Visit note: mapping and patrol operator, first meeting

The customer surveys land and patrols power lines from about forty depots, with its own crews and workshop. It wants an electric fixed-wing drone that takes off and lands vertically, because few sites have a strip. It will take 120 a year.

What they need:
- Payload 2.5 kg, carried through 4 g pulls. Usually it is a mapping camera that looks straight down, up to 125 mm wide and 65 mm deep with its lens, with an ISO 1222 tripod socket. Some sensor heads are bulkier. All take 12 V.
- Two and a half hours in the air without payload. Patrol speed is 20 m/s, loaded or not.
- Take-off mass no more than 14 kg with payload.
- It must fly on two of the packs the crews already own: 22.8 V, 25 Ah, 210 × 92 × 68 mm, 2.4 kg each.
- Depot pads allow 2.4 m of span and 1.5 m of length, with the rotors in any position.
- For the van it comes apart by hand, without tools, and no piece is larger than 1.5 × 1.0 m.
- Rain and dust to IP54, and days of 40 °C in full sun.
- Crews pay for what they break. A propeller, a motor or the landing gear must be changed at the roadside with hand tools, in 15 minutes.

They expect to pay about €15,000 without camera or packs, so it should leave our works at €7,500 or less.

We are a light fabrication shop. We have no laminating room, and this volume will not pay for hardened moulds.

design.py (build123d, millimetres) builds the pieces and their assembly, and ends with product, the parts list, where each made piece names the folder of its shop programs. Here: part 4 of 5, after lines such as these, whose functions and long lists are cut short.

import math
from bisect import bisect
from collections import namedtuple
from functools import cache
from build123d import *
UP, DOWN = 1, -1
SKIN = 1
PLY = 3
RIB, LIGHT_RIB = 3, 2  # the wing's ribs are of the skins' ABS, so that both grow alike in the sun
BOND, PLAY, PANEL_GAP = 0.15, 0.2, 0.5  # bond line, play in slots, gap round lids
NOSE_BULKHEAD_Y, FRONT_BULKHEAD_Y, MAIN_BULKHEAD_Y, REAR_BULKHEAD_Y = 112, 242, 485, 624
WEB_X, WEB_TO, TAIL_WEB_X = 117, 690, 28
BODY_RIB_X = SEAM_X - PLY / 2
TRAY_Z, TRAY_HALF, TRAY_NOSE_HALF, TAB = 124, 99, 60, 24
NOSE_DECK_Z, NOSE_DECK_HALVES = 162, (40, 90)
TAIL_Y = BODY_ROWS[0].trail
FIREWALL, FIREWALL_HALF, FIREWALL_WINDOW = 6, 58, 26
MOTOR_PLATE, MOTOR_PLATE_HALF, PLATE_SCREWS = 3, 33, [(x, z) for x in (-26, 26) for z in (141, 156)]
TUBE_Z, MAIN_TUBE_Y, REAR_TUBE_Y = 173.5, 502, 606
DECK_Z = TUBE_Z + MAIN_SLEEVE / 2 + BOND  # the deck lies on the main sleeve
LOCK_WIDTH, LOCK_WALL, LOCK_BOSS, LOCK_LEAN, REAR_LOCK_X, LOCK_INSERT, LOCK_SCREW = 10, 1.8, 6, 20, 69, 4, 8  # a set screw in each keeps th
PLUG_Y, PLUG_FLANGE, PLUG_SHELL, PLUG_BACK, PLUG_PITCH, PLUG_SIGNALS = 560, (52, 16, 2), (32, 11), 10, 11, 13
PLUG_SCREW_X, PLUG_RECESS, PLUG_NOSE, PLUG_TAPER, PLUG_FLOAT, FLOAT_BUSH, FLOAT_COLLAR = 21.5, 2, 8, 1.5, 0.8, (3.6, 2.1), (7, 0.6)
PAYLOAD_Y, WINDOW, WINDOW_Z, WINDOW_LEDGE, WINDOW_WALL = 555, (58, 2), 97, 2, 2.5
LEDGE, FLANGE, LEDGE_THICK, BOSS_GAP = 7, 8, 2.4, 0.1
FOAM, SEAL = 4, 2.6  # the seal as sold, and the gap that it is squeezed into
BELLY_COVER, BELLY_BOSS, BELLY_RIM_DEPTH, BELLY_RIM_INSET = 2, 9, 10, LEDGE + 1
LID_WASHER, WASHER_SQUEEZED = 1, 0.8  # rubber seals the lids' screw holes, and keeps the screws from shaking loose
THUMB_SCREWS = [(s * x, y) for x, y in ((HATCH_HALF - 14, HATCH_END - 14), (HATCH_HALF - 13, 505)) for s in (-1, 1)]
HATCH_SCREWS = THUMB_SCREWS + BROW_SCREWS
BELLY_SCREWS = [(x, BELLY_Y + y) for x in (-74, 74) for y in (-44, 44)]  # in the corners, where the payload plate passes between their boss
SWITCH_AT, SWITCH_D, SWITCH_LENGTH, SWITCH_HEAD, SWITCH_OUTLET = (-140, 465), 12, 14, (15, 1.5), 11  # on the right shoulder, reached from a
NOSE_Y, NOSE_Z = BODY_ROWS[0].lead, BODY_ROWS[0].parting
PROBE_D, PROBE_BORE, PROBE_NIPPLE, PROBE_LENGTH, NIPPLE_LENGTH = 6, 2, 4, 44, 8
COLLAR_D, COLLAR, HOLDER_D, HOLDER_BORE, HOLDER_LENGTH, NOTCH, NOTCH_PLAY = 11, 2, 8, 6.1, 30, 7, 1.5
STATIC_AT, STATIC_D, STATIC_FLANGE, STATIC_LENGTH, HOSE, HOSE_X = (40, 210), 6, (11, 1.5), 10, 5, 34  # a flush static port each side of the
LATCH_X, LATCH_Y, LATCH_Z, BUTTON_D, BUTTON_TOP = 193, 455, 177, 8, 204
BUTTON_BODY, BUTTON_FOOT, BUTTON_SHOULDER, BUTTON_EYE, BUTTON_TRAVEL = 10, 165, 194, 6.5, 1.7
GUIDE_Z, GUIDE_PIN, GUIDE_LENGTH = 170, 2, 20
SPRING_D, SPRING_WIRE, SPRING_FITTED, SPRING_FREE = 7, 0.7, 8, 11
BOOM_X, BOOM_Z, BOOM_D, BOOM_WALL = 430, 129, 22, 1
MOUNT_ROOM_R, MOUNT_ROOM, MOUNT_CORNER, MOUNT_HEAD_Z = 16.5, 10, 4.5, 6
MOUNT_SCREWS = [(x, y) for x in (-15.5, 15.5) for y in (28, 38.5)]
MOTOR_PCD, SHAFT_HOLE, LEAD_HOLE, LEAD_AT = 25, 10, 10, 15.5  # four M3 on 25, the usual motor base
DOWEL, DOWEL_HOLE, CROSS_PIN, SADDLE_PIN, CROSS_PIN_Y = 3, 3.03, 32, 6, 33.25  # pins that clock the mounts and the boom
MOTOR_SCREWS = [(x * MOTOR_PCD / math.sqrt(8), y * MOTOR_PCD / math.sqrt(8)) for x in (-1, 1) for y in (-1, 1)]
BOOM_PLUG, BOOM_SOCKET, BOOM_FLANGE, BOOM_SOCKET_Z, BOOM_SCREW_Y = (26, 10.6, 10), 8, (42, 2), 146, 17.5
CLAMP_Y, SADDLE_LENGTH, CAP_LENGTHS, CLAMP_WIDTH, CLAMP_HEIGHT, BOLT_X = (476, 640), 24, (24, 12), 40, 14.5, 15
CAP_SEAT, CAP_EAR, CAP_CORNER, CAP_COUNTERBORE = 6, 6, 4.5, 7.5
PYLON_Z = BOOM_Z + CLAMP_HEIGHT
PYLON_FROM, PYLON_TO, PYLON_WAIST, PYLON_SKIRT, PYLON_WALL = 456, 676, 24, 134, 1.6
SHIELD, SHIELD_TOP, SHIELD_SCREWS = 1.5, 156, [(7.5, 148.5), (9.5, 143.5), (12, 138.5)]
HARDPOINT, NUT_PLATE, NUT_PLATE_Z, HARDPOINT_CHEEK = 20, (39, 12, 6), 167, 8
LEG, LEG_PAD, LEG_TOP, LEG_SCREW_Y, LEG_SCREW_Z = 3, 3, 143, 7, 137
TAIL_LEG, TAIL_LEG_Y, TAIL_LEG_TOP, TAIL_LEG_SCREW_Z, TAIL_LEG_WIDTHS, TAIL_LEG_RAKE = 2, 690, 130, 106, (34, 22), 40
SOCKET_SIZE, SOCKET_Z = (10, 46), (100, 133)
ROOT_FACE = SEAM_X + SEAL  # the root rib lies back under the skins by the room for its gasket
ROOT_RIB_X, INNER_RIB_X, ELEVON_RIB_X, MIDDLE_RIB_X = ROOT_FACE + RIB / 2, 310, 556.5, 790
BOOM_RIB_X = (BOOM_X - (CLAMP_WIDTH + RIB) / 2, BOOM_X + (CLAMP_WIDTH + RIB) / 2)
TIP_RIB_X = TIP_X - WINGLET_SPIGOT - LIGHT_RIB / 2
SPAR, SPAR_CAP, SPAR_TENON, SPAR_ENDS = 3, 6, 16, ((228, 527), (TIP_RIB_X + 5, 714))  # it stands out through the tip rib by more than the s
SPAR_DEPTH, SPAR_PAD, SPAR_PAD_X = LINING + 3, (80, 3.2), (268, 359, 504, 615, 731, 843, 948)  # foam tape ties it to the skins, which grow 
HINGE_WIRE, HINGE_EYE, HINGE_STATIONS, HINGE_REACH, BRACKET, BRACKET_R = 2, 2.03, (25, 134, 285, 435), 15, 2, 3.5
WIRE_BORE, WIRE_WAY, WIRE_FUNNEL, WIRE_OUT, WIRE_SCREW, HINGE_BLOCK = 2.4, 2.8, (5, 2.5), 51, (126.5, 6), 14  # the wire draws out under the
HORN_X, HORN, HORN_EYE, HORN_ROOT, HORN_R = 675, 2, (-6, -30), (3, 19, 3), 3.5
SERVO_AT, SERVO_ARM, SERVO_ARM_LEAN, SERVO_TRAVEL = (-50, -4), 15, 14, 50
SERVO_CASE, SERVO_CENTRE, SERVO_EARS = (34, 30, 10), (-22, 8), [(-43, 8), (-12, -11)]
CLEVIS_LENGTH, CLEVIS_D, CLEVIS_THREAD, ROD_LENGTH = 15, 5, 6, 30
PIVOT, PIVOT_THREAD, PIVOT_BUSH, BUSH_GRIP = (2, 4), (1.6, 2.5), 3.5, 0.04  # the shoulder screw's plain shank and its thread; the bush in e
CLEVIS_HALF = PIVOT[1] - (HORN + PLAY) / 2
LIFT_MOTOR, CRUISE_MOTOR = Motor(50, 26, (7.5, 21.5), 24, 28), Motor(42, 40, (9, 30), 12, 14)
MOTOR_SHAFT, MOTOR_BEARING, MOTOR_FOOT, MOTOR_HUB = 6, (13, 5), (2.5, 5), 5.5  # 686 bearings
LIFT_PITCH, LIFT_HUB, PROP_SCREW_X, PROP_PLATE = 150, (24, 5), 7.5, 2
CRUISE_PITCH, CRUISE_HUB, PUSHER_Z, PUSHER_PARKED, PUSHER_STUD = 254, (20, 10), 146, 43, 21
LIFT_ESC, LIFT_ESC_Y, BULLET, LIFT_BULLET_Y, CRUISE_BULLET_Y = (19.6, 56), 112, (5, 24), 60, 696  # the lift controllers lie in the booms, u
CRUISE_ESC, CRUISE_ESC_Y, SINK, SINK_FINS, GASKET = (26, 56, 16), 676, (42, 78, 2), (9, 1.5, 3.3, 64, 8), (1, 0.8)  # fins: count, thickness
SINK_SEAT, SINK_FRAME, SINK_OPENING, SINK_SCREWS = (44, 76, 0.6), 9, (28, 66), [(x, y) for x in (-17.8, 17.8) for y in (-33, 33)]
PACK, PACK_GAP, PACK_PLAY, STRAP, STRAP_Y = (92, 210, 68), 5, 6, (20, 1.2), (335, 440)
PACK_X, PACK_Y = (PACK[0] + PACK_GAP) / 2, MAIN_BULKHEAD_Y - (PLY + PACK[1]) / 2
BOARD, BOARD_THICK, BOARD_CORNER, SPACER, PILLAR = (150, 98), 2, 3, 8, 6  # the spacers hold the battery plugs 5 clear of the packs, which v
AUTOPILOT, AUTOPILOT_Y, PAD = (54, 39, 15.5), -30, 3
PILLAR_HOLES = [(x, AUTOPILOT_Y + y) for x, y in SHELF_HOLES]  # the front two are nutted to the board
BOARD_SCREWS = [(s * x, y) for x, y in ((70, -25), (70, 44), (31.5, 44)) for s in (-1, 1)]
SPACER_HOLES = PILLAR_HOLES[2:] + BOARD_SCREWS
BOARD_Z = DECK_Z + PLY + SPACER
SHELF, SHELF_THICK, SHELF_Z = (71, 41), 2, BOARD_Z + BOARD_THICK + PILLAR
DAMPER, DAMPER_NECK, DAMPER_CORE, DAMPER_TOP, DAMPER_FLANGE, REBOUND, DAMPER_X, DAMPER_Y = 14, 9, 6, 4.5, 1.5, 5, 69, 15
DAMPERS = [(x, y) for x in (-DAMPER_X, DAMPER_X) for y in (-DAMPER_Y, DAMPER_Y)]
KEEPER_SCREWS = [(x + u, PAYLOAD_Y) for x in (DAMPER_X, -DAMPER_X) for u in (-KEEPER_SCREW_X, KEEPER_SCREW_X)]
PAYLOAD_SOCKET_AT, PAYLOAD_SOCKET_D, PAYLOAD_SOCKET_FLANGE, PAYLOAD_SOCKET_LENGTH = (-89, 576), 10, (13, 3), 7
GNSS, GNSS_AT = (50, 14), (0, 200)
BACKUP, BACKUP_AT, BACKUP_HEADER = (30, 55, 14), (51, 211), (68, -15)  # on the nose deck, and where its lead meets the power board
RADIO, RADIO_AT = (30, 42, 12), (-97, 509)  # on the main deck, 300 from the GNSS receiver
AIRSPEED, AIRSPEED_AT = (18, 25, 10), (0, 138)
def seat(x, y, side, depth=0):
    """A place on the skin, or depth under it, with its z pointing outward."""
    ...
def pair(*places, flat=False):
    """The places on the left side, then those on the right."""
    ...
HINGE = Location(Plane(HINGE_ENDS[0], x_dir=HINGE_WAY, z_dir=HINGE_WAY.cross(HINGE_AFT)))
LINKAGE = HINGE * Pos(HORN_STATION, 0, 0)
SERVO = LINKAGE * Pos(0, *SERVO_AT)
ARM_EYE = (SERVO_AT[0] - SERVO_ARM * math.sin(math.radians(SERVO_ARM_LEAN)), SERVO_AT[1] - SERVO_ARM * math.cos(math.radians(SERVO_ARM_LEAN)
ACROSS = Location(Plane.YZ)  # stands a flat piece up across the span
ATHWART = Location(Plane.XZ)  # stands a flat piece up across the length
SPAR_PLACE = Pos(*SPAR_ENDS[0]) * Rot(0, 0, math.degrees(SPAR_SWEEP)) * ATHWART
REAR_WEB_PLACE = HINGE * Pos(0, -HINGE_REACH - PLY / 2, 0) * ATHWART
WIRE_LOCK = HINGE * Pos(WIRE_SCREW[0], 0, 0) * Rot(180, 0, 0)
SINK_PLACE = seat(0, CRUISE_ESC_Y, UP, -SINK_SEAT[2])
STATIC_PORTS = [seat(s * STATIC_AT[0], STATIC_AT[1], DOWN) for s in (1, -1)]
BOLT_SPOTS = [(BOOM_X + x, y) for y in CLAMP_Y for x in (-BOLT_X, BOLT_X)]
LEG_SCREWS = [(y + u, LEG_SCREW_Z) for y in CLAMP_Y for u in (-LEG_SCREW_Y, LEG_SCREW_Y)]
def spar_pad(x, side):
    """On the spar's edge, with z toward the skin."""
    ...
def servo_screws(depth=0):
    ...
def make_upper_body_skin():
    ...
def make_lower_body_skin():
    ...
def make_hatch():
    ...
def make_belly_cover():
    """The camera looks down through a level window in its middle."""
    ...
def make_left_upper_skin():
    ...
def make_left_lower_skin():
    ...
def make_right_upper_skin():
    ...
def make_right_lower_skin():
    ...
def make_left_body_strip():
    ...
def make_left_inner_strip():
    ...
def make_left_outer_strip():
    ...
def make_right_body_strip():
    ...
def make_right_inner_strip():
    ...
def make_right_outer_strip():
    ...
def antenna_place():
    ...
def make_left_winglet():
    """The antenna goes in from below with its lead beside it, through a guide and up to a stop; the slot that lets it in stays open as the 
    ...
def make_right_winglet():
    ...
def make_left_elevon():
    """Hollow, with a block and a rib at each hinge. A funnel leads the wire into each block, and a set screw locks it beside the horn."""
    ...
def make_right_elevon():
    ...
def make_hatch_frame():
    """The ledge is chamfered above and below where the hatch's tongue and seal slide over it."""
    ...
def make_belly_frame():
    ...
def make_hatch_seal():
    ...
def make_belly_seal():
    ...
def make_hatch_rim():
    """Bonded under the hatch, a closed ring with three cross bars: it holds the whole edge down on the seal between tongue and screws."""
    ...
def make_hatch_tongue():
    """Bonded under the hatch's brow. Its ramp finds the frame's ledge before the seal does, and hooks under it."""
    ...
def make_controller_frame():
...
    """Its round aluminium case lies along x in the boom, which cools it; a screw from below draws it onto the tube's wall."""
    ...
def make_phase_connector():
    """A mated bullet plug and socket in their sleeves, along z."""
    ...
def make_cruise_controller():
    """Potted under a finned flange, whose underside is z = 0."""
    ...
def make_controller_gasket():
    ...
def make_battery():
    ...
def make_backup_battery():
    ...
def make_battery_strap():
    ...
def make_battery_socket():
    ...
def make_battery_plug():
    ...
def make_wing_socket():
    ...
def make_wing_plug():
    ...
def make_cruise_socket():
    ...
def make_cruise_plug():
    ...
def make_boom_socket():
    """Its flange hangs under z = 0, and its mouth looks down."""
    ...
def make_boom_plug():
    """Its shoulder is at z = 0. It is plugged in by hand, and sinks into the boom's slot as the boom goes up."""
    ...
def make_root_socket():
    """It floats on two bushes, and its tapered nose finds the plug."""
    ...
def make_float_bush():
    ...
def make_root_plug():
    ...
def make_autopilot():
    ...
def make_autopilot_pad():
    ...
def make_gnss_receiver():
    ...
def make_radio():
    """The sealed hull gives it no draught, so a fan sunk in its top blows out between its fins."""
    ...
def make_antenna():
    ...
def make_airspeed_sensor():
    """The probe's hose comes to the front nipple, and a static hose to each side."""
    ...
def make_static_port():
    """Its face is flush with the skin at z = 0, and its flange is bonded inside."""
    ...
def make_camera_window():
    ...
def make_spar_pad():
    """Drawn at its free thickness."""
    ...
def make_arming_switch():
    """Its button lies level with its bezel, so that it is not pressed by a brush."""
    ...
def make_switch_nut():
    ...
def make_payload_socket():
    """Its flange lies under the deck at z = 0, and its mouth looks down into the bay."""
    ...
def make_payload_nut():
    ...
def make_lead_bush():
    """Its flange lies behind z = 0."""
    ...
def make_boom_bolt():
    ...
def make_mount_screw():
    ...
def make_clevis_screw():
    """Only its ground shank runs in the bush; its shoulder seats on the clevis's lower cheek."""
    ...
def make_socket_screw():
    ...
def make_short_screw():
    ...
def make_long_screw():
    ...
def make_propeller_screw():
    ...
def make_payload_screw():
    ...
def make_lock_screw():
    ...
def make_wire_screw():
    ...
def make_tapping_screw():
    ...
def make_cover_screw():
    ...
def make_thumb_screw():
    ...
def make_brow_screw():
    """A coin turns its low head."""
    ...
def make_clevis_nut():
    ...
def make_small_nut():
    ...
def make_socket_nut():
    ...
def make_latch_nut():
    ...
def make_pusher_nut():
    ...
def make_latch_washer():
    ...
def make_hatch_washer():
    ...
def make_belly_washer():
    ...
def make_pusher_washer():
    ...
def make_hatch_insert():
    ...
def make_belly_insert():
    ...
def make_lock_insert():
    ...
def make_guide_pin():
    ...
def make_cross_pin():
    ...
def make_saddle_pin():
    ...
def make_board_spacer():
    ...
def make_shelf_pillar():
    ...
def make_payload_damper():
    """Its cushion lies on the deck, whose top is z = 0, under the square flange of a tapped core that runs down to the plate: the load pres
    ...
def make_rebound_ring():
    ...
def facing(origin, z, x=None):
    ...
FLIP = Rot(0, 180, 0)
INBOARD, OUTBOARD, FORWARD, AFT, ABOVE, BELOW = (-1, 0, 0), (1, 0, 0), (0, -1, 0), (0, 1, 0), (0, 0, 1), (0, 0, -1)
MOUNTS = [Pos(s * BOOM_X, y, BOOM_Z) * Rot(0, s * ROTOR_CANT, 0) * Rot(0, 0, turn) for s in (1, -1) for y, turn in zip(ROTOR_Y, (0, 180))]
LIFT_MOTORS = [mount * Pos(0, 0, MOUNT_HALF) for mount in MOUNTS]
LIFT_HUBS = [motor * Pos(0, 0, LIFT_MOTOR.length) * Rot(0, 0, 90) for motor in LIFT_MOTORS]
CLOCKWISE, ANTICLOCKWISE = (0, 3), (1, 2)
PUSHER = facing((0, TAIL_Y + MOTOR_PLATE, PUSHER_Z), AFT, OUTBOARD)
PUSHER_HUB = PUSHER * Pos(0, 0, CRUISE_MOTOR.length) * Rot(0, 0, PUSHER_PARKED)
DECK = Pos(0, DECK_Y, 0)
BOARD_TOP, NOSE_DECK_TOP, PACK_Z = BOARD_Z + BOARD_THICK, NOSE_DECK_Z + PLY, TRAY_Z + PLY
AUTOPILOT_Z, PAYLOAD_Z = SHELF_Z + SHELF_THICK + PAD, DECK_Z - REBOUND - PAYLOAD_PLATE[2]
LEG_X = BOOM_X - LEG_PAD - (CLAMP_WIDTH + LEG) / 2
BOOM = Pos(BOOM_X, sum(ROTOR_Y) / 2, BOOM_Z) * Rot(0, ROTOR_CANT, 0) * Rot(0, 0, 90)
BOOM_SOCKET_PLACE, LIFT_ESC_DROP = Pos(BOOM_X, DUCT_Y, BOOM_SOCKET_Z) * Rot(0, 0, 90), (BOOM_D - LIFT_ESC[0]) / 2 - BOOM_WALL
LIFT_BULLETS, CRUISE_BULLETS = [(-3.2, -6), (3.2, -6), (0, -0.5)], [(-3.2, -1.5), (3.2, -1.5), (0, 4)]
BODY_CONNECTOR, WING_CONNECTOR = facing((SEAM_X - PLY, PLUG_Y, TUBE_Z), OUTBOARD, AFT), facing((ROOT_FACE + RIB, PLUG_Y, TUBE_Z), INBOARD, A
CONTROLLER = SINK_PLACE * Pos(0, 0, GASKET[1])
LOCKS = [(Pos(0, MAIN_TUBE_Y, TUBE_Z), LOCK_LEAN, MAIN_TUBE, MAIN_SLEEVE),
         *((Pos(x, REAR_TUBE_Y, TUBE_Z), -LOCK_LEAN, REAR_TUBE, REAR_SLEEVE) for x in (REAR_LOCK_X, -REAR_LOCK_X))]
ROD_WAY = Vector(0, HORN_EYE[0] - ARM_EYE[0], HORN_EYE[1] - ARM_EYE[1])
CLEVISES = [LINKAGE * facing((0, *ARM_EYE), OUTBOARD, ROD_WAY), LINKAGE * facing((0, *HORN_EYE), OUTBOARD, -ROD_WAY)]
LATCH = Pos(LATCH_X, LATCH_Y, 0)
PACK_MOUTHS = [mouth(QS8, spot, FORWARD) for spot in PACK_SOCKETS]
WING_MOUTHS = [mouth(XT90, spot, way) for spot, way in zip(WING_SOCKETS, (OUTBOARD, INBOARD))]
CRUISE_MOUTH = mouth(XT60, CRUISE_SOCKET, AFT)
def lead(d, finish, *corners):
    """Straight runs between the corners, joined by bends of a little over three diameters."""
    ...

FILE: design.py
def hoses():
    nipple, z, y = PROBE_LENGTH + NIPPLE_LENGTH, NOSE_DECK_TOP + AIRSPEED[2] - 3, AIRSPEED_AT[1]
    cables = [lead(HOSE, "clear", (0, nipple, NOSE_Z), (0, nipple + 12, NOSE_Z), (0, NOSE_BULKHEAD_Y - 14, z), (0, y - (AIRSPEED[1] + NIPPLE_LENGTH) / 2, z))]
    for s, place in zip((1, -1), STATIC_PORTS):
        start, knee = ((place * Pos(0, 0, -STATIC_LENGTH - up)).position for up in (0, 14))
        cables.append(lead(HOSE, "clear", start, knee, (s * HOSE_X, y, z), (s * (AIRSPEED[0] + NIPPLE_LENGTH) / 2, y, z)))
    return cables


if __name__ == "__main__":
    def copies(places, piece):
        return [place * piece for place in places]

    def on_deck(spots, z, turn=Location()):
        return [DECK * Pos(x, y, z) * turn for x, y in spots]

    def ribs(x):
        return pair(Pos(x, 0, 0) * ACROSS, flat=True)

    short_screw, long_screw, tapping_screw, cover_screw = make_short_screw(), make_long_screw(), make_tapping_screw(), make_cover_screw()
    bearing, lock_insert = make_motor_bearing(), make_lock_insert()
    hatch_seats, belly_seats = [seat(*at, UP) for at in HATCH_SCREWS], [seat(*at, DOWN) for at in BELLY_SCREWS]
    socket_screws = [facing((SOCKET_SIZE[0] / 2, TAIL_LEG_Y + y, TAIL_LEG_SCREW_Z), OUTBOARD) for y in (-LEG_SCREW_Y, LEG_SCREW_Y)]
    latch_stud = facing((ROOT_FACE + RIB, LATCH_Y, LATCH_Z), OUTBOARD, AFT)
    lock_ways = [at * Rot(180 + lean, 0, 0) for at, lean, _, _ in LOCKS]
    socket_ears, plug_ears = ([at * Pos(x, 0, -PLUG_RECESS) for x in (-PLUG_SCREW_X, PLUG_SCREW_X)] for at in (BODY_CONNECTOR, WING_CONNECTOR))
    root_screws = [*pair(*(at * Pos(0, 0, FLOAT_BUSH[1] + FLOAT_COLLAR[1]) for at in socket_ears)), *pair(*(at * Pos(0, 0, PLUG_FLANGE[2]) for at in plug_ears))]
    bullets = [*(at * Pos(x, LIFT_BULLET_Y, z) * ATHWART for at in MOUNTS for x, z in LIFT_BULLETS),
               *(Pos(LEAD_AT + x, CRUISE_BULLET_Y, PUSHER_Z + z) * ATHWART for x, z in CRUISE_BULLETS)]
    assembly = Compound(children=[
        Location() * make_lower_body_skin(),  # Lower body skin-1
        Location() * make_upper_body_skin(),  # Upper body skin-1
        Location() * make_left_body_strip(),  # Left body strip-1
        Location() * make_right_body_strip(),  # Right body strip-1
        Location() * make_hatch(),  # Hatch-1
        Location() * make_hatch_tongue(),  # Hatch tongue-1
        Location() * make_hatch_rim(),  # Hatch rim-1
        Location() * make_hatch_frame(),  # Hatch frame-1
        Location() * make_hatch_seal(),  # Hatch seal-1
        *copies([at * Pos(0, 0, -SKIN - BOSS_GAP) for at in hatch_seats], make_hatch_insert()),  # Hatch insert
        *copies(hatch_seats, make_hatch_washer()),  # Hatch washer
        *copies([at * Pos(0, 0, WASHER_SQUEEZED) for at in hatch_seats[:len(THUMB_SCREWS)]], make_thumb_screw()),  # Thumb screw
        *copies([at * Pos(0, 0, WASHER_SQUEEZED) for at in hatch_seats[len(THUMB_SCREWS):]], make_brow_screw()),  # Brow screw
        seat(*SWITCH_AT, UP) * make_arming_switch(),  # Arming switch-1
        seat(*SWITCH_AT, UP, SKIN + BOSS_GAP / 2) * FLIP * make_switch_nut(),  # Switch nut-1
        Location() * make_belly_cover(),  # Belly cover-1
        Pos(0, PAYLOAD_Y, WINDOW_Z) * make_camera_window(),  # Camera window-1
        Location() * make_belly_frame(),  # Belly frame-1
        Location() * make_belly_seal(),  # Belly seal-1
        *copies([at * Pos(0, 0, -BELLY_COVER - BOSS_GAP) for at in belly_seats], make_belly_insert()),  # Belly insert
        *copies(belly_seats, make_belly_washer()),  # Belly washer
        *copies([at * Pos(0, 0, WASHER_SQUEEZED) for at in belly_seats], long_screw),  # Belly screw
        facing((0, 0, NOSE_Z), FORWARD) * make_nose_probe(),  # Nose probe-1
        facing((0, NOSE_Y - COLLAR, NOSE_Z), FORWARD) * make_probe_holder(),  # Probe holder-1
        *copies(STATIC_PORTS, make_static_port()),  # Static port
        Location() * make_nose_block(),  # Nose block-1
        Pos(0, NOSE_BULKHEAD_Y, 0) * ATHWART * make_nose_bulkhead(),  # Nose bulkhead-1
        Pos(0, FRONT_BULKHEAD_Y, 0) * ATHWART * make_front_bulkhead(),  # Front bulkhead-1
        Pos(0, MAIN_BULKHEAD_Y, 0) * ATHWART * make_main_bulkhead(),  # Main bulkhead-1
        Pos(0, REAR_BULKHEAD_Y, 0) * ATHWART * make_rear_bulkhead(),  # Rear bulkhead-1
        Pos(0, TAIL_Y - FIREWALL / 2, 0) * ATHWART * make_firewall(),  # Firewall-1
        *copies(ribs(WEB_X), make_body_web()),  # Body web
        *copies(ribs(TAIL_WEB_X), make_tail_web()),  # Tail web
        *copies(ribs(BODY_RIB_X), make_body_rib()),  # Body rib
        Pos(0, 0, TRAY_Z + PLY / 2) * make_battery_tray(),  # Battery tray-1
        Pos(0, 0, NOSE_DECK_Z + PLY / 2) * make_nose_deck(),  # Nose deck-1
        DECK * Pos(0, 0, DECK_Z + PLY / 2) * make_main_deck(),  # Main deck-1
        Pos(0, MAIN_TUBE_Y, TUBE_Z) * make_main_body_sleeve(),  # Main body sleeve-1
        Pos(0, REAR_TUBE_Y, TUBE_Z) * make_rear_body_sleeve(),  # Rear body sleeve-1
        Pos(0, MAIN_TUBE_Y, TUBE_Z) * make_main_joiner(),  # Main joiner-1
        Pos(0, REAR_TUBE_Y, TUBE_Z) * make_rear_joiner(),  # Rear joiner-1
        LOCKS[0][0] * make_main_joiner_lock(),  # Main joiner lock-1
        *copies([lock[0] for lock in LOCKS[1:]], make_rear_joiner_lock()),  # Rear joiner lock
        *copies([at * Pos(0, 0, lock[3] / 2 + LOCK_BOSS) for at, lock in zip(lock_ways, LOCKS)], lock_insert),  # Lock insert
        *copies([at * Pos(0, 0, lock[2] / 2 + LOCK_SCREW) for at, lock in zip(lock_ways, LOCKS)], make_lock_screw()),  # Lock screw
        *copies(pair(LATCH), make_latch_housing()),  # Latch housing
        *copies(pair(LATCH * Pos(0, 0, BUTTON_FOOT)), make_latch_button()),  # Latch button
        *copies(pair(LATCH * Pos(0, 0, BUTTON_FOOT - SPRING_FITTED)), make_latch_spring()),  # Latch spring
        *copies(pair(LATCH * facing((HOUSING_HALF - GUIDE_LENGTH - 1, 0, GUIDE_Z), OUTBOARD)), make_guide_pin()),  # Guide pin
        *copies(pair(BODY_CONNECTOR) + pair(WING_CONNECTOR), make_connector_frame()),  # Connector frame
        *copies(pair(BODY_CONNECTOR * Pos(0, 0, -PLUG_RECESS)), make_root_socket()),  # Root socket
        *copies(pair(*socket_ears), make_float_bush()),  # Float bush
        *copies(root_screws, cover_screw),  # Connector screw
        Location() * make_leg_socket(),  # Leg socket-1
        Pos(0, TAIL_LEG_Y, 0) * ACROSS * make_tail_leg(),  # Tail leg-1
        *copies(socket_screws, make_socket_screw()),  # Socket screw
        *copies([at * Pos(0, 0, -SOCKET_SIZE[0]) * FLIP for at in socket_screws], make_socket_nut()),  # Socket nut
        Pos(0, TAIL_Y + MOTOR_PLATE / 2, 0) * ATHWART * make_motor_plate(),  # Motor plate-1
        *copies([facing((x, TAIL_Y + MOTOR_PLATE, z), AFT) for x, z in PLATE_SCREWS], long_screw),  # Firewall screw
        PUSHER * make_cruise_stator(),  # Cruise stator-1
        PUSHER * make_cruise_winding(),  # Cruise winding-1
        *copies([PUSHER * Pos(0, 0, z) for z in bearing_z(CRUISE_MOTOR)], bearing),  # Cruise bearing
        PUSHER * make_cruise_bell(),  # Cruise bell-1
        *copies([PUSHER * Pos(x, y, -MOTOR_PLATE) * FLIP for x, y in MOTOR_SCREWS], long_screw),  # Cruise screw
        PUSHER_HUB * make_pusher_propeller(),  # Pusher propeller-1
        PUSHER_HUB * Pos(0, 0, CRUISE_HUB[1]) * make_pusher_washer(),  # Pusher washer-1
        PUSHER_HUB * Pos(0, 0, CRUISE_HUB[1] + 1.6) * make_pusher_nut(),  # Pusher nut-1
        Location() * make_controller_frame(),  # Controller frame-1
        SINK_PLACE * make_controller_gasket(),  # Controller gasket-1
        CONTROLLER * make_cruise_controller(),  # Cruise controller-1
        *copies([CONTROLLER * Pos(x, y, SINK[2]) for x, y in SINK_SCREWS], cover_screw),  # Sink screw
        *copies([Pos(x, PAYLOAD_Y + y, DECK_Z + PLY) for x, y in DAMPERS], make_payload_damper()),  # Payload damper
        *copies(pair(Pos(DAMPER_X, PAYLOAD_Y, DECK_Z + PLY)), make_damper_keeper()),  # Damper keeper
        *copies([Pos(x, y, DECK_Z + PLY) * FLIP for x, y in KEEPER_SCREWS], lock_insert),  # Keeper insert
        *copies([Pos(x, y, DECK_Z) * FLIP for x, y in KEEPER_SCREWS], long_screw),  # Keeper screw
        Pos(*PAYLOAD_SOCKET_AT, DECK_Z) * make_payload_socket(),  # Payload socket-1
        Pos(*PAYLOAD_SOCKET_AT, DECK_Z + PLY) * make_payload_nut(),  # Payload nut-1
        *copies([Pos(x, PAYLOAD_Y + y, DECK_Z - REBOUND) for x, y in DAMPERS], make_rebound_ring()),  # Rebound ring
        Pos(0, PAYLOAD_Y, PAYLOAD_Z) * make_payload_plate(),  # Payload plate-1
        *copies([Pos(x, PAYLOAD_Y + y, PAYLOAD_Z) * FLIP for x, y in DAMPERS], make_payload_screw()),  # Damper screw
        *copies(on_deck(SPACER_HOLES, DECK_Z + PLY), make_board_spacer()),  # Board spacer
        *copies(on_deck(SPACER_HOLES, DECK_Z, FLIP) + on_deck(PILLAR_HOLES[:2], BOARD_Z, FLIP), make_small_nut()),  # Spacer nut
        DECK * Pos(0, 0, BOARD_Z) * make_power_board(),  # Power board-1
        *copies(on_deck(PILLAR_HOLES, BOARD_TOP), make_shelf_pillar()),  # Shelf pillar
        DECK * Pos(0, AUTOPILOT_Y, SHELF_Z + SHELF_THICK / 2) * make_autopilot_shelf(),  # Autopilot shelf-1
        *copies(on_deck(BOARD_SCREWS, BOARD_TOP) + on_deck(PILLAR_HOLES, SHELF_Z + SHELF_THICK), short_screw),  # Board screw
        DECK * Pos(0, AUTOPILOT_Y, AUTOPILOT_Z - PAD) * make_autopilot_pad(),  # Autopilot pad-1
        DECK * Pos(0, AUTOPILOT_Y, AUTOPILOT_Z) * make_autopilot(),  # Autopilot-1
        Pos(*GNSS_AT, NOSE_DECK_TOP) * make_gnss_receiver(),  # GNSS receiver-1
        Pos(*RADIO_AT, DECK_Z + PLY) * make_radio(),  # Radio-1
        *copies(pair(antenna_place()), make_antenna()),  # Antenna
        Pos(*AIRSPEED_AT, NOSE_DECK_TOP) * make_airspeed_sensor(),  # Airspeed sensor-1
        Pos(*BACKUP_AT, NOSE_DECK_TOP) * make_backup_battery(),  # Backup battery-1
        *copies(PACK_MOUTHS, make_battery_socket()),  # Battery socket
        *copies(PACK_MOUTHS, make_battery_plug()),  # Battery plug
        *copies(WING_MOUTHS, make_wing_socket()),  # Wing socket
        *copies(WING_MOUTHS, make_wing_plug()),  # Wing plug
        CRUISE_MOUTH * make_cruise_socket(),  # Cruise socket-1
        CRUISE_MOUTH * make_cruise_plug(),  # Cruise plug-1
        *copies([Pos(x, PACK_Y, PACK_Z) for x in (PACK_X, -PACK_X)], make_battery()),  # Battery
        *copies(pair(*(Pos(PACK_X, y, TRAY_Z + (PLY + PACK[2]) / 2) for y in STRAP_Y)), make_battery_strap()),  # Battery strap
        Location() * make_left_lower_skin(),  # Left lower skin-1
        Location() * make_left_upper_skin(),  # Left upper skin-1
        Location() * make_left_inner_strip(),  # Left inner strip-1
        Location() * make_left_outer_strip(),  # Left outer strip-1
        Location() * make_left_winglet(),  # Left winglet-1
        Location() * make_left_elevon(),  # Left elevon-1
        Location() * make_left_servo_frame(),  # Left servo frame-1
        Location() * make_left_servo_cover(),  # Left servo cover-1
        Location() * make_left_front_hardpoint(),  # Left front hardpoint-1
        Location() * make_left_rear_hardpoint(),  # Left rear hardpoint-1
        Location() * make_left_pylon(),  # Left pylon-1
        Location() * make_right_lower_skin(),  # Right lower skin-1
        Location() * make_right_upper_skin(),  # Right upper skin-1
        Location() * make_right_inner_strip(),  # Right inner strip-1
        Location() * make_right_outer_strip(),  # Right outer strip-1
        Location() * make_right_winglet(),  # Right winglet-1
        Location() * make_right_elevon(),  # Right elevon-1
        Location() * make_right_servo_frame(),  # Right servo frame-1
        Location() * make_right_servo_cover(),  # Right servo cover-1
        Location() * make_right_front_hardpoint(),  # Right front hardpoint-1
        Location() * make_right_rear_hardpoint(),  # Right rear hardpoint-1
        Location() * make_right_pylon(),  # Right pylon-1
        *copies(ribs(ROOT_RIB_X), make_root_rib()),  # Root rib
        *copies(ribs(ROOT_FACE - FOAM / 2), make_root_gasket()),  # Root gasket
        *copies(ribs(INNER_RIB_X), make_inner_rib()),  # Inner rib
        *copies(ribs(BOOM_RIB_X[0]), make_inner_boom_rib()),  # Inner boom rib
        *copies(ribs(BOOM_RIB_X[1]), make_outer_boom_rib()),  # Outer boom rib
        *copies(ribs(ELEVON_RIB_X), make_elevon_rib()),  # Elevon rib
        *copies(ribs(MIDDLE_RIB_X), make_middle_rib()),  # Middle rib
        *copies(ribs(TIP_RIB_X), make_tip_rib()),  # Tip rib
        *copies(pair(SPAR_PLACE, flat=True), make_spar()),  # Spar
        *copies(pair(Pos(SPAR_ENDS[0][0], MAIN_TUBE_Y, TUBE_Z), flat=True), make_spar_shoe()),  # Spar shoe
        *copies(pair(*(spar_pad(x, side) for side in (DOWN, UP) for x in SPAR_PAD_X)), make_spar_pad()),  # Spar pad
        *copies(pair(REAR_WEB_PLACE, flat=True), make_rear_web()),  # Rear web
        *copies(pair(Pos((SLEEVE_START + MAIN_SLEEVE_END) / 2, MAIN_TUBE_Y, TUBE_Z)), make_main_wing_sleeve()),  # Main wing sleeve
        *copies(pair(Pos((SLEEVE_START + REAR_SLEEVE_END) / 2, REAR_TUBE_Y, TUBE_Z)), make_rear_wing_sleeve()),  # Rear wing sleeve
        *copies(pair(latch_stud * Pos(0, 0, -RIB) * FLIP), make_latch_pin()),  # Latch pin
        *copies(pair(latch_stud), make_latch_washer()),  # Latch washer
        *copies(pair(latch_stud * Pos(0, 0, 0.8)), make_latch_nut()),  # Latch nut
        *copies(pair(WING_CONNECTOR * Pos(0, 0, -PLUG_RECESS)), make_root_plug()),  # Root plug
        *copies(pair(*(HINGE * Pos(s, 0, 0) * ACROSS for s in HINGE_STATIONS), flat=True), make_hinge_bracket()),  # Hinge bracket
        *copies(pair(HINGE * Pos(HINGE_LENGTH / 2 + 1, 0, 0)), make_hinge_wire()),  # Hinge wire

        *copies(pair(WIRE_LOCK * Pos(0, 0, HINGE_WIRE + LOCK_INSERT)), lock_insert),  # Wire insert
        *copies(pair(WIRE_LOCK * Pos(0, 0, HINGE_WIRE / 2 + WIRE_SCREW[1])), make_wire_screw()),  # Wire screw
        *copies(pair(LINKAGE * ACROSS, flat=True), make_horn()),  # Horn
        *copies(pair(SERVO, flat=True), make_servo_case()),  # Servo case
        *copies(pair(SERVO * facing((0, 0, 0), OUTBOARD, Vector(0, *ARM_EYE) - Vector(0, *SERVO_AT))), make_servo_output()),  # Servo output
        *copies(pair(*(SERVO * Pos(x, y, 1) for x, y in SERVO_EARS)), tapping_screw),  # Servo screw
        *copies(pair(*servo_screws()), cover_screw),  # Cover screw
        *copies(pair(*CLEVISES), make_clevis()),  # Clevis
        *copies(pair(*(at * Pos(0, 0, -HORN / 2) for at in CLEVISES)), make_pivot_bush()),  # Pivot bush
        *copies(pair(*(at * Pos(0, 0, CLEVIS_HALF) for at in CLEVISES)), make_clevis_screw()),  # Clevis screw
        *copies(pair(*(at * Pos(CLEVIS_LENGTH, 0, 0) * ACROSS for at in CLEVISES)), make_clevis_nut()),  # Clevis nut
        *copies(pair(CLEVISES[0] * Pos((ROD_WAY.length + ROD_LENGTH) / 2, 0, 0) * ACROSS), make_pushrod()),  # Pushrod
        *copies(pair(*(Pos(BOOM_X, y, NUT_PLATE_Z + NUT_PLATE[2] / 2) for y in CLAMP_Y)), make_nut_plate()),  # Nut plate
        *copies(pair(Pos(BOOM_X, PYLON_FROM - SHIELD / 2, 0) * ATHWART, flat=True), make_pylon_shield()),  # Pylon shield
        *copies(pair(*(facing((BOOM_X + x, PYLON_FROM - SHIELD, z), FORWARD) for x, z in SHIELD_SCREWS)), tapping_screw),  # Shield screw
        *copies(pair(*(Pos(x, y, PYLON_Z) for x, y in BOLT_SPOTS)), make_bolt_sleeve()),  # Bolt sleeve
        *copies(pair(BOOM_SOCKET_PLACE), make_boom_socket()),  # Boom socket
        *copies(pair(*(BOOM_SOCKET_PLACE * Pos(x, 0, -BOOM_FLANGE[1]) * FLIP for x in (-BOOM_SCREW_Y, BOOM_SCREW_Y))), tapping_screw),  # Boom socket screw
        *copies(pair(BOOM_SOCKET_PLACE * Pos(0, 0, -BOOM_FLANGE[1])), make_boom_plug()),  # Boom plug
        *copies(pair(BOOM), make_boom()),  # Boom
        *copies(pair(BOOM * Pos(SADDLE_STATION, 0, CLAMP_HEIGHT - PLAY - SADDLE_PIN)), make_saddle_pin()),  # Saddle pin
        *copies([at * Pos(-CROSS_PIN / 2, CROSS_PIN_Y, 0) * ACROSS for at in MOUNTS], make_cross_pin()),  # Cross pin
        *copies(pair(Pos(BOOM_X, CLAMP_Y[0], BOOM_Z)), make_front_saddle()),  # Front saddle
        *copies(pair(Pos(BOOM_X, CLAMP_Y[1], BOOM_Z)), make_rear_saddle()),  # Rear saddle
        *copies(pair(Pos(BOOM_X, CLAMP_Y[0], BOOM_Z) * FLIP), make_front_cap()),  # Front cap
        *copies(pair(Pos(BOOM_X, CLAMP_Y[1], BOOM_Z) * FLIP), make_rear_cap()),  # Rear cap
        *copies(pair(*(Pos(BOOM_X + x, y, BOOM_Z - z) * FLIP for y, z in zip(CLAMP_Y, (CAP_SEAT, CAP_EAR)) for x in (-BOLT_X, BOLT_X))), make_boom_bolt()),  # Boom bolt
        *copies(ribs(LEG_X), make_main_leg()),  # Main leg
        *copies(pair(*(facing((LEG_X - LEG / 2, y, z), INBOARD) for y, z in LEG_SCREWS)), long_screw),  # Leg screw
        *copies(MOUNTS, make_motor_mount()),  # Motor mount
        *copies([at * FLIP for at in MOUNTS], make_mount_cap()),  # Mount cap
        *copies([at * FLIP * Pos(x, y, MOUNT_HEAD_Z) for at in MOUNTS for x, y in MOUNT_SCREWS], make_mount_screw()),  # Mount screw
        *copies([at * Pos(0, LIFT_ESC_Y, -LIFT_ESC_DROP) * Rot(0, 0, 90) for at in MOUNTS], make_lift_controller()),  # Lift controller
        *copies([at * Pos(0, LIFT_ESC_Y, -BOOM_D / 2) * FLIP for at in MOUNTS], short_screw),  # Controller screw
        *copies(bullets, make_phase_connector()),  # Phase connector
        *copies([*(at * Pos(0, LEAD_AT, MOUNT_ROOM) for at in MOUNTS), PUSHER * Pos(LEAD_AT, 0, -MOTOR_PLATE)], make_lead_bush()),  # Lead bush
        *copies(LIFT_MOTORS, make_lift_stator()),  # Lift stator
        *copies(LIFT_MOTORS, make_lift_winding()),  # Lift winding
        *copies([at * Pos(0, 0, z) for at in LIFT_MOTORS for z in bearing_z(LIFT_MOTOR)], bearing),  # Lift bearing
        *copies([at * Rot(0, 0, 90) for at in LIFT_MOTORS], make_lift_bell()),  # Lift bell
        *copies([at * Pos(x, y, MOUNT_ROOM) * FLIP for at in MOUNTS for x, y in MOTOR_SCREWS], short_screw),  # Motor screw
        *copies([LIFT_HUBS[k] for k in CLOCKWISE], make_cw_propeller()),  # CW propeller
        *copies([LIFT_HUBS[k] for k in ANTICLOCKWISE], make_ccw_propeller()),  # CCW propeller
        *copies([at * Pos(0, 0, LIFT_HUB[1] + PROP_PLATE / 2) for at in LIFT_HUBS], make_propeller_plate()),  # Propeller plate
        *copies([at * Pos(x, 0, LIFT_HUB[1] + PROP_PLATE) for at in LIFT_HUBS for x in (-PROP_SCREW_X, PROP_SCREW_X)], make_propeller_screw()),  # Propeller screw
    ])

    # ---- Pieces ----
    WHITE, DARK, ANODISED = "white paint", "#303032 paint", "#303032 anodised"
    ALLOY, STRONG_ALLOY, LAMINATE = "aluminium 6061-T6", "aluminium 7075-T6", "phenolic laminate"
    SIDES = ("Left", "Right")

    def made(material, finish, *names):
        return {name: {"folder": name.lower().replace(" ", "_"), "material": material, "finish": finish} for name in names}

    def standard(size, *names, **more):
        return {name: {"bought": size, **more} for name in names}

    def unit(name, finish, material, grams, **more):
        return {"bought": name, "finish": finish, "material": material, "grams": grams, **more}

    def thread(male, d, pitch, start, end):
        return {"male": male, "d": d, "pitch": pitch, "from": list(start), "to": list(end)}

    def handed(*names):
        return [f"{side} {name}" for side in SIDES for name in names]

    def spacer(length):
        return [thread(True, 3, 0.5, (0, 0, 0), (0, 0, -6)), thread(False, 3, 0.5, (0, 0, length), (0, 0, length - 5))]

    LIFT_UNIT = "brushless outrunner motor 50 x 26, 24N28P, 260 rpm/V, 52 V 1400 W"
    CRUISE_UNIT = "brushless outrunner motor 42 x 40, 12N14P, 300 rpm/V, 52 V 1200 W, with Hall sensor for parking"
    SERVO_UNIT = "digital wing servo 10 mm, steel gears, waterproof, 7.4 V 1.2 N m"
    SWITCH_UNIT = "sealed flush push switch 12 mm with LED, 5 V, with panel nut"
    PAYLOAD_UNIT = "keyed push-pull panel socket M10, 12 poles, 2 A, with panel nut"
    SEAL_STRIP = "self-adhesive soft silicone foam strip 5 x 4"
    SOCKET_UNIT = "blind-mate wing socket on two float bushes, 2 x 90 A, 9 signals and 1 coaxial"
    BASE_THREADS = [thread(False, 3, 0.5, (x, y, 0), (x, y, MOTOR_FOOT[1])) for x, y in MOTOR_SCREWS]
    pieces = {
        **made("ABS", WHITE, "Lower body skin", "Upper body skin", "Hatch", *handed("lower skin", "upper skin")),
        **made("ABS", "white plastic", "Rear web", "Root rib", "Inner rib", "Inner boom rib", "Outer boom rib", "Elevon rib", "Middle rib", "Tip rib"),
        **made("foam", "light grey rubber", "Root gasket"),
        **made("PA12", WHITE, "Belly cover", "Controller frame", *handed("winglet", "elevon", "servo cover")),
        **made("PA12", "white plastic", "Nose block"),
        **made("PA12", DARK, *handed("pylon")),
        **made("PA12", "light grey plastic", "Hatch frame", "Hatch tongue", "Hatch rim", "Belly frame", "Latch housing", "Leg socket", "Connector frame",
               "Main joiner lock", "Rear joiner lock", "Spar shoe", "Damper keeper", *handed("servo frame", "front hardpoint", "rear hardpoint", "body strip", "inner strip", "outer strip")),
        **made("plywood", "plywood", "Nose bulkhead", "Front bulkhead", "Main bulkhead", "Rear bulkhead", "Body web", "Body rib", "Battery tray", "Nose deck", "Main deck", "Tail web"),
        **made(LAMINATE, "brown plastic", "Main body sleeve", "Rear body sleeve", "Main wing sleeve", "Rear wing sleeve"),
        **made(STRONG_ALLOY, ANODISED, "Main joiner", "Rear joiner", "Spar", "Boom", "Main leg", "Tail leg"),
        **made(ALLOY, ANODISED, "Motor mount", "Mount cap", "Front saddle", "Rear saddle", "Front cap", "Rear cap", "Firewall", "Motor plate", "Pylon shield", "Propeller plate",
               "Nose probe", "Horn", "Hinge bracket", "Latch button"),
        **made(ALLOY, "aluminium", "Probe holder", "Autopilot shelf", "Nut plate", "Bolt sleeve"),
        **made("aluminium 5052-H32", ANODISED, "Payload plate"),
        **made("stainless steel 303", "stainless steel", "Latch pin"),
        **made("stainless steel 304", "stainless steel", "Hinge wire", "Latch spring"),
        **made("FR4", "green", "Power board"),
        **standard("ISO7380 M3x6", "Board screw", "Motor screw", finish="stainless steel"),
        **standard("ISO7380 M3x6", "Controller screw", finish="blackened stainless steel"),
        **standard("ISO7380 M4x8", "Damper screw", finish="stainless steel"),
        **standard("ISO4026 M3x8", "Lock screw", finish="stainless steel"), **standard("ISO4026 M3x6", "Wire screw", finish="stainless steel"),
        **standard("ISO7380 M3x8", "Firewall screw", "Cruise screw", "Leg screw", finish="blackened stainless steel"),
        **standard("ISO7380 M3x8", "Belly screw", "Keeper screw", finish="stainless steel"),
        **standard("ISO7380 M3x12", "Propeller screw", finish="blackened stainless steel"),
        **standard("ISO4762 M2.5x12", "Mount screw", finish="blackened stainless steel"),
        **standard("ISO4762 M3x16", "Socket screw", finish="stainless steel"),
        **standard("ISO4762 M4x50", "Boom bolt", finish="stainless steel"),
        **standard("TAPPING 2.2x6.5", "Servo screw", "Shield screw", "Boom socket screw", finish="stainless steel"),
        **standard("TAPPING 2.2x9.5", "Cover screw", "Connector screw", "Sink screw", finish="stainless steel"),
        **standard("ISO4032 M2", "Clevis nut"), **standard("ISO4032 M3", "Spacer nut"), **standard("ISO10511 M3", "Socket nut"), **standard("ISO10511 M4", "Latch nut"), **standard("ISO7040 M6", "Pusher nut"),
        **standard("ISO7089 M4", "Latch washer"), **standard("ISO7089 M6", "Pusher washer"),
        **standard("INSERT M4x8", "Hatch insert"), **standard("INSERT M3x5", "Belly insert"), **standard("INSERT M3x4", "Lock insert", "Wire insert", "Keeper insert"),
        **standard("ISO2338 2x20", "Guide pin"), **standard("ISO2338 3x32", "Cross pin"), **standard("ISO2338 3x6", "Saddle pin"),
        **standard("ROD M2x30", "Pushrod", finish="stainless steel"),
        "Thumb screw": unit("knurled thumb screw DIN 653 M4x8", "stainless steel", "stainless steel 303", 6, threads=[thread(True, 4, 0.7, (0, 0, 0), (0, 0, -8))]),
        "Brow screw": unit("low-head coin-slot screw M4x8, white head", WHITE, "stainless steel 303", 1.6, threads=[thread(True, 4, 0.7, (0, 0, 0), (0, 0, -8))]),
        "Clevis screw": unit("shoulder screw, ground shank 2 x 4, M1.6", "stainless steel", "stainless steel 303", 0.3,
                             threads=[thread(True, PIVOT_THREAD[0], 0.35, (0, 0, -PIVOT[1]), (0, 0, -PIVOT[1] - PIVOT_THREAD[1]))]),
        "Pivot bush": unit("self-lubricating plain bush 2 x 3.5 x 2", "dark grey plastic", "acetal (POM)", 0.02),
        "Hatch seal": unit(SEAL_STRIP, "dark grey rubber", "foam", 5),
        "Belly seal": unit(SEAL_STRIP, "dark grey rubber", "foam", 2),
        "Hatch washer": unit("EPDM sealing washer 4 x 9 x 1", "black rubber", "rubber EPDM", 0.1),
        "Belly washer": unit("EPDM sealing washer 3 x 7 x 1", "black rubber", "rubber EPDM", 0.05),
        "Lead bush": unit("nylon cable bush for a 10 hole, bore 8", "black plastic", "PA6", 0.2),
        "Board spacer": unit("hexagon spacer M3 x 8, male and female", "aluminium", ALLOY, 0.5, threads=spacer(SPACER)),
        "Shelf pillar": unit("hexagon spacer M3 x 6, male and female", "aluminium", ALLOY, 0.4, threads=spacer(PILLAR)),
        "Payload damper": unit("rubber bush mount 14 for a 9 hole, with square-flanged M4 core", "black rubber", "rubber", 3,
                               threads=[thread(False, 4, 0.7, (0, 0, -PLY - REBOUND), (0, 0, DAMPER_TOP))]),
        "Rebound ring": unit("rubber rebound washer 6 x 14 x 5", "black rubber", "rubber", 0.7),
        "Spar pad": unit("double-sided soft foam tape 3 x 3.2, 80 long", "dark grey rubber", "foam", 0.2),
        "Controller gasket": unit("silicone gasket of the cruise controller, 1 thick", "black rubber", "silicone", 1.5),
        "Camera window": unit("optical glass disc 58 x 2", "clear", "glass", 13),
        "Static port": unit("flush static port 6, for 4 hose", "aluminium", ALLOY, 0.7),
        "Clevis": unit("aluminium clevis M2", "aluminium", ALLOY, 1,
                       threads=[thread(False, PIVOT_THREAD[0], 0.35, (0, 0, -(HORN + PLAY) / 2), (0, 0, -CLEVIS_HALF)),
                                thread(False, 2, 0.4, (CLEVIS_LENGTH, 0, 0), (CLEVIS_LENGTH - CLEVIS_THREAD, 0, 0))]),
        "Lift stator": unit(LIFT_UNIT, DARK, "steel", 85, threads=BASE_THREADS),
        "Lift winding": unit(LIFT_UNIT, "copper", "copper", 48),
        "Lift bearing": unit(LIFT_UNIT, "steel", "steel", 3),
        "Lift bell": unit(LIFT_UNIT, DARK, "steel", 76, threads=[thread(False, 3, 0.5, (x, 0, LIFT_MOTOR.length), (x, 0, LIFT_MOTOR.length - MOTOR_HUB)) for x in (-PROP_SCREW_X, PROP_SCREW_X)]),
        "Cruise stator": unit(CRUISE_UNIT, DARK, "steel", 80, threads=BASE_THREADS),
        "Cruise winding": unit(CRUISE_UNIT, "copper", "copper", 50),
        "Cruise bearing": unit(CRUISE_UNIT, "steel", "steel", 3),
        "Cruise bell": unit(CRUISE_UNIT, DARK, "steel", 84, threads=[thread(True, 6, 1, (0, 0, CRUISE_MOTOR.length + CRUISE_HUB[1]), (0, 0, CRUISE_MOTOR.length + PUSHER_STUD))]),
        "CW propeller": unit("carbon propeller 16 x 6, clockwise", "black plastic", "carbon fibre", 28),
        "CCW propeller": unit("carbon propeller 16 x 6, anticlockwise", "black plastic", "carbon fibre", 28),
        "Pusher propeller": unit("carbon propeller 11.2 x 10", "black plastic", "carbon fibre", 18),
        "Lift controller": unit("potted round speed controller for 20 bore tube, 60 V 55 A, with current limit", "dark blue paint", ALLOY, 30,
                                threads=[thread(False, 3, 0.5, (0, 0, -LIFT_ESC[0] / 2), (0, 0, 6 - LIFT_ESC[0] / 2))]),
        "Cruise controller": unit("potted speed controller with finned flange, 60 V 40 A, with propeller parking", "aluminium", ALLOY, 65),
        "Phase connector": unit("waterproof 3.5 bullet plug and socket in adhesive-lined sleeves, 60 A, IP67", "black plastic", "brass C360", 1.5),
        "Servo case": unit(SERVO_UNIT, "dark red paint", ALLOY, 26),
        "Servo output": unit(SERVO_UNIT, "aluminium", ALLOY, 2),
        "Battery": unit("lithium polymer pack 6S HV 22.8 V 25 Ah, 10 C 250 A, with protection board and thermistor", "#28466e plastic", "lithium polymer", 2400),
        "Battery strap": unit("hook-and-loop strap 20 x 380", "black fabric", "fabric", 7),
        "Backup battery": unit("lithium polymer pack 2S 7.4 V 0.8 Ah, 10 C", "#28466e plastic", "lithium polymer", 45),
        "Battery socket": unit("keyed 8 mm two-pole connector, right-angle board half, 150 A, 300 A peak", "black plastic", "PA6", 16),
        "Battery plug": unit("keyed 8 mm two-pole anti-spark connector, lead half, 150 A, 300 A peak", "black plastic", "PA6", 18),
        "Wing socket": unit("XT90 connector, right-angle board half, 90 A", "yellow plastic", "PA6", 8),
        "Wing plug": unit("XT90 connector, lead half, 90 A", "yellow plastic", "PA6", 7),
        "Cruise socket": unit("XT60 connector, right-angle board half, 60 A", "yellow plastic", "PA6", 4),
        "Cruise plug": unit("XT60 connector, lead half, 60 A", "yellow plastic", "PA6", 3.5),
        "Boom socket": unit("keyed flange socket, 4 x 45 A and 6 signals, crimp contacts", "black plastic", "PA6", 5),
        "Boom plug": unit("keyed plug, 4 x 45 A and 6 signals, crimp contacts", "black plastic", "PA6", 5),
        "Root socket": unit(SOCKET_UNIT, "black plastic", "PA6", 10),
        "Float bush": unit(SOCKET_UNIT, "steel", "stainless steel 303", 0.2),
        "Root plug": unit("blind-mate wing plug, 2 x 90 A, 9 signals and 1 coaxial", "black plastic", "PA6", 10),
        "Autopilot": unit("autopilot module with IMU, 5 V 2 W", "orange plastic", "ABS", 42),
        "Autopilot pad": unit("self-adhesive damping foam pad 35 x 50 x 3", "black rubber", "foam", 1),
        "GNSS receiver": unit("GNSS receiver with compass, 5 V 1 W", "black plastic", "ABS", 32),
        "Radio": unit("radio and video link with two antenna ports and built-in fan, for 18 to 60 V, 4 W", "aluminium", ALLOY, 40),
        "Antenna": unit("sleeve dipole antenna 4 x 120, 1.4 GHz", "black plastic", "ABS", 4),
        "Payload socket": unit(PAYLOAD_UNIT, "aluminium", ALLOY, 3, threads=[thread(True, PAYLOAD_SOCKET_D, 0.75, (0, 0, 0), (0, 0, PAYLOAD_SOCKET_LENGTH))]),
        "Payload nut": unit(PAYLOAD_UNIT, "steel", "brass C360", 0.8, threads=[thread(False, PAYLOAD_SOCKET_D, 0.75, (0, 0, 0), (0, 0, 2))]),
        "Airspeed sensor": unit("air-data module, differential pressure and barometer on its static side, 5 V 0.1 W", "grey plastic", "ABS", 6),
        "Arming switch": unit(SWITCH_UNIT, "white plastic", "PA6", 5, threads=[thread(True, SWITCH_D, 0.75, (0, 0, 0), (0, 0, -SWITCH_LENGTH / 2))]),
        "Switch nut": unit(SWITCH_UNIT, "steel", "brass C360", 1, threads=[thread(False, SWITCH_D, 0.75, (0, 0, 0), (0, 0, 2))]),
    }

    # ---- Bodies, joints and drives ----
    def named(piece, *numbers):
        return [f"{piece}-{n}" for n in numbers or (1,)]

    def share(piece, count, k):
        """The copies that belong to side or rotor k."""
        return named(piece, *range(k * count + 1, (k + 1) * count + 1))

    def axis_of(place):
        return {"at": list(place.position), "axis": list(place.z_axis.direction)}

    ROTORS = ("front left rotor", "rear left rotor", "front right rotor", "rear right rotor")
    PROPELLERS = ("CW propeller-1", "CCW propeller-1", "CCW propeller-2", "CW propeller-2")
    RPM = 6  # degrees a second
    bodies = {"airframe": ["Lower body skin-1"], "pusher": ["Cruise bell-1", "Pusher propeller-1", "Pusher washer-1", "Pusher nut-1"]}
    joints = [{"name": "pusher", "type": "hinge", "on": "airframe", "moves": "pusher", **axis_of(PUSHER)}]
    drives = [{"joint": "pusher", "by": ["Cruise stator-1", "Cruise bell-1"], "rated": 0.6, "peak": 1.1, "speed": 11500 * RPM, "brake": False}]
    loops, stops, springs = [], [], []
    for k, rotor in enumerate(ROTORS):
        bodies[rotor] = [f"Lift bell-{k + 1}", PROPELLERS[k], f"Propeller plate-{k + 1}", *share("Propeller screw", 2, k)]
        joints.append({"name": rotor, "type": "hinge", "on": "airframe", "moves": rotor, **axis_of(LIFT_MOTORS[k])})
        drives.append({"joint": rotor, "by": [f"Lift stator-{k + 1}", f"Lift bell-{k + 1}"], "rated": 1, "peak": 1.9, "speed": 8600 * RPM, "brake": False})
    for k, side in enumerate(SIDES):
        servo, rod, elevon, latch = (f"{side.lower()} {link}" for link in ("servo", "pushrod", "elevon", "latch"))
        shaft, arm_pin, horn_pin, hinge = (axis_of(pair(place)[k]) for place in (SERVO * ACROSS, *CLEVISES, LINKAGE * ACROSS))
        button, x, (arm_bush, horn_bush) = f"Latch button-{k + 1}", (LATCH_X, -LATCH_X)[k], share("Pivot bush", 2, k)
        bodies |= {servo: [f"Servo output-{k + 1}", arm_bush], rod: [f"Pushrod-{k + 1}", *share("Clevis", 2, k), *share("Clevis nut", 2, k), *share("Clevis screw", 2, k)],
                   elevon: [f"{side} elevon-1", f"Horn-{k + 1}", horn_bush, f"Hinge wire-{k + 1}", f"Wire insert-{k + 1}", f"Wire screw-{k + 1}"], latch: [button]}
        joints += [{"name": servo, "type": "hinge", "on": "airframe", "moves": servo, **shaft, "range": [-SERVO_TRAVEL, SERVO_TRAVEL]},
                   {"name": rod, "type": "hinge", "on": servo, "moves": rod, **arm_pin},
                   {"name": elevon, "type": "hinge", "on": "airframe", "moves": elevon, **hinge},
                   {"name": latch, "type": "slide", "on": "airframe", "moves": latch, "at": [x, LATCH_Y, LATCH_Z], "axis": ABOVE, "range": [-BUTTON_TRAVEL, 0]}]
        loops.append({"between": [rod, elevon], **horn_pin})
        drives.append({"joint": servo, "by": [f"Servo case-{k + 1}", f"Servo output-{k + 1}"], "rated": 0.7, "peak": 1.2, "speed": 400, "brake": False})
        stops += [{"joint": latch, "at": at, "between": [button, f"Guide pin-{k + 1}"]} for at in (-BUTTON_TRAVEL, 0)]
        springs.append({"copy": f"Latch spring-{k + 1}", "from": ["airframe", [x, LATCH_Y, BUTTON_FOOT - SPRING_FITTED]], "to": [latch, [x, LATCH_Y, BUTTON_FOOT]]})

    # ---- Joins ----
    def joined(how, base, *others):
        return [[other, base, how] for other in others]

    bulkheads = ["Nose block-1", "Nose bulkhead-1", "Main bulkhead-1", "Rear bulkhead-1"]
    lengthwise = [*named("Body web", 1, 2), *named("Tail web", 1, 2), *named("Body rib", 1, 2), "Left body strip-1", "Right body strip-1"]
    locks, pads = ["Main joiner lock-1", *named("Rear joiner lock", 1, 2)], len(SPAR_PAD_X)
    joins = [  # the adhesive also fills the gaps at the keel, the trailing edges and the tips of the end ribs, where it is left undrawn
        *joined("glue", "Lower body skin-1", "Upper body skin-1", "Belly frame-1", "Leg socket-1", "Front bulkhead-1", "Firewall-1", *named("Static port", 1, 2), *bulkheads, *lengthwise),
        *joined("glue", "Upper body skin-1", "Hatch frame-1", "Controller frame-1", "Firewall-1", *named("Latch housing", 1, 2), *bulkheads, *lengthwise),
        *joined("glue", "Hatch-1", "Hatch seal-1", "Hatch tongue-1", "Hatch rim-1"), *joined("glue", "Belly cover-1", "Belly seal-1", "Camera window-1"),
        # The knurled inserts are melted in with a hot tip, not pressed cold
        *joined("press", "Hatch frame-1", *share("Hatch insert", len(HATCH_SCREWS), 0)), *joined("press", "Belly frame-1", *share("Belly insert", 4, 0)),
        *([name, lock, "press"] for name, lock in zip(share("Lock insert", 3, 0), locks)),
        *joined("glue", "Main deck-1", *locks), *joined("glue", "Main body sleeve-1", locks[0]), *joined("glue", "Rear body sleeve-1", *locks[1:]),
        *joined("glue", "Probe holder-1", "Nose block-1", "Nose probe-1"), *joined("glue", "Nose block-1", "Left body strip-1", "Right body strip-1"),
        *joined("glue", "Battery tray-1", "Front bulkhead-1", "Main bulkhead-1"),
        *joined("glue", "Nose deck-1", "Nose bulkhead-1", "Front bulkhead-1"), *joined("glue", "Motor plate-1", "Lead bush-5"),
        # Avionics sit on double-sided tape, and peel off for a change
        *joined("glue", "Nose deck-1", "GNSS receiver-1", "Airspeed sensor-1", "Backup battery-1"), *joined("glue", "Main deck-1", "Radio-1"),
        *joined("glue", "Autopilot pad-1", "Autopilot shelf-1", "Autopilot-1"),
        *joined("solder", "Power board-1", *named("Battery socket", 1, 2), *named("Wing socket", 1, 2), "Cruise socket-1"),
        # Plugs are held by their sprung contacts, and pulled by hand
        *([f"{kind} plug-{n}", f"{kind} socket-{n}", "press"] for kind in ("Battery", "Wing", "Boom") for n in (1, 2)), ["Cruise plug-1", "Cruise socket-1", "press"],
    ]
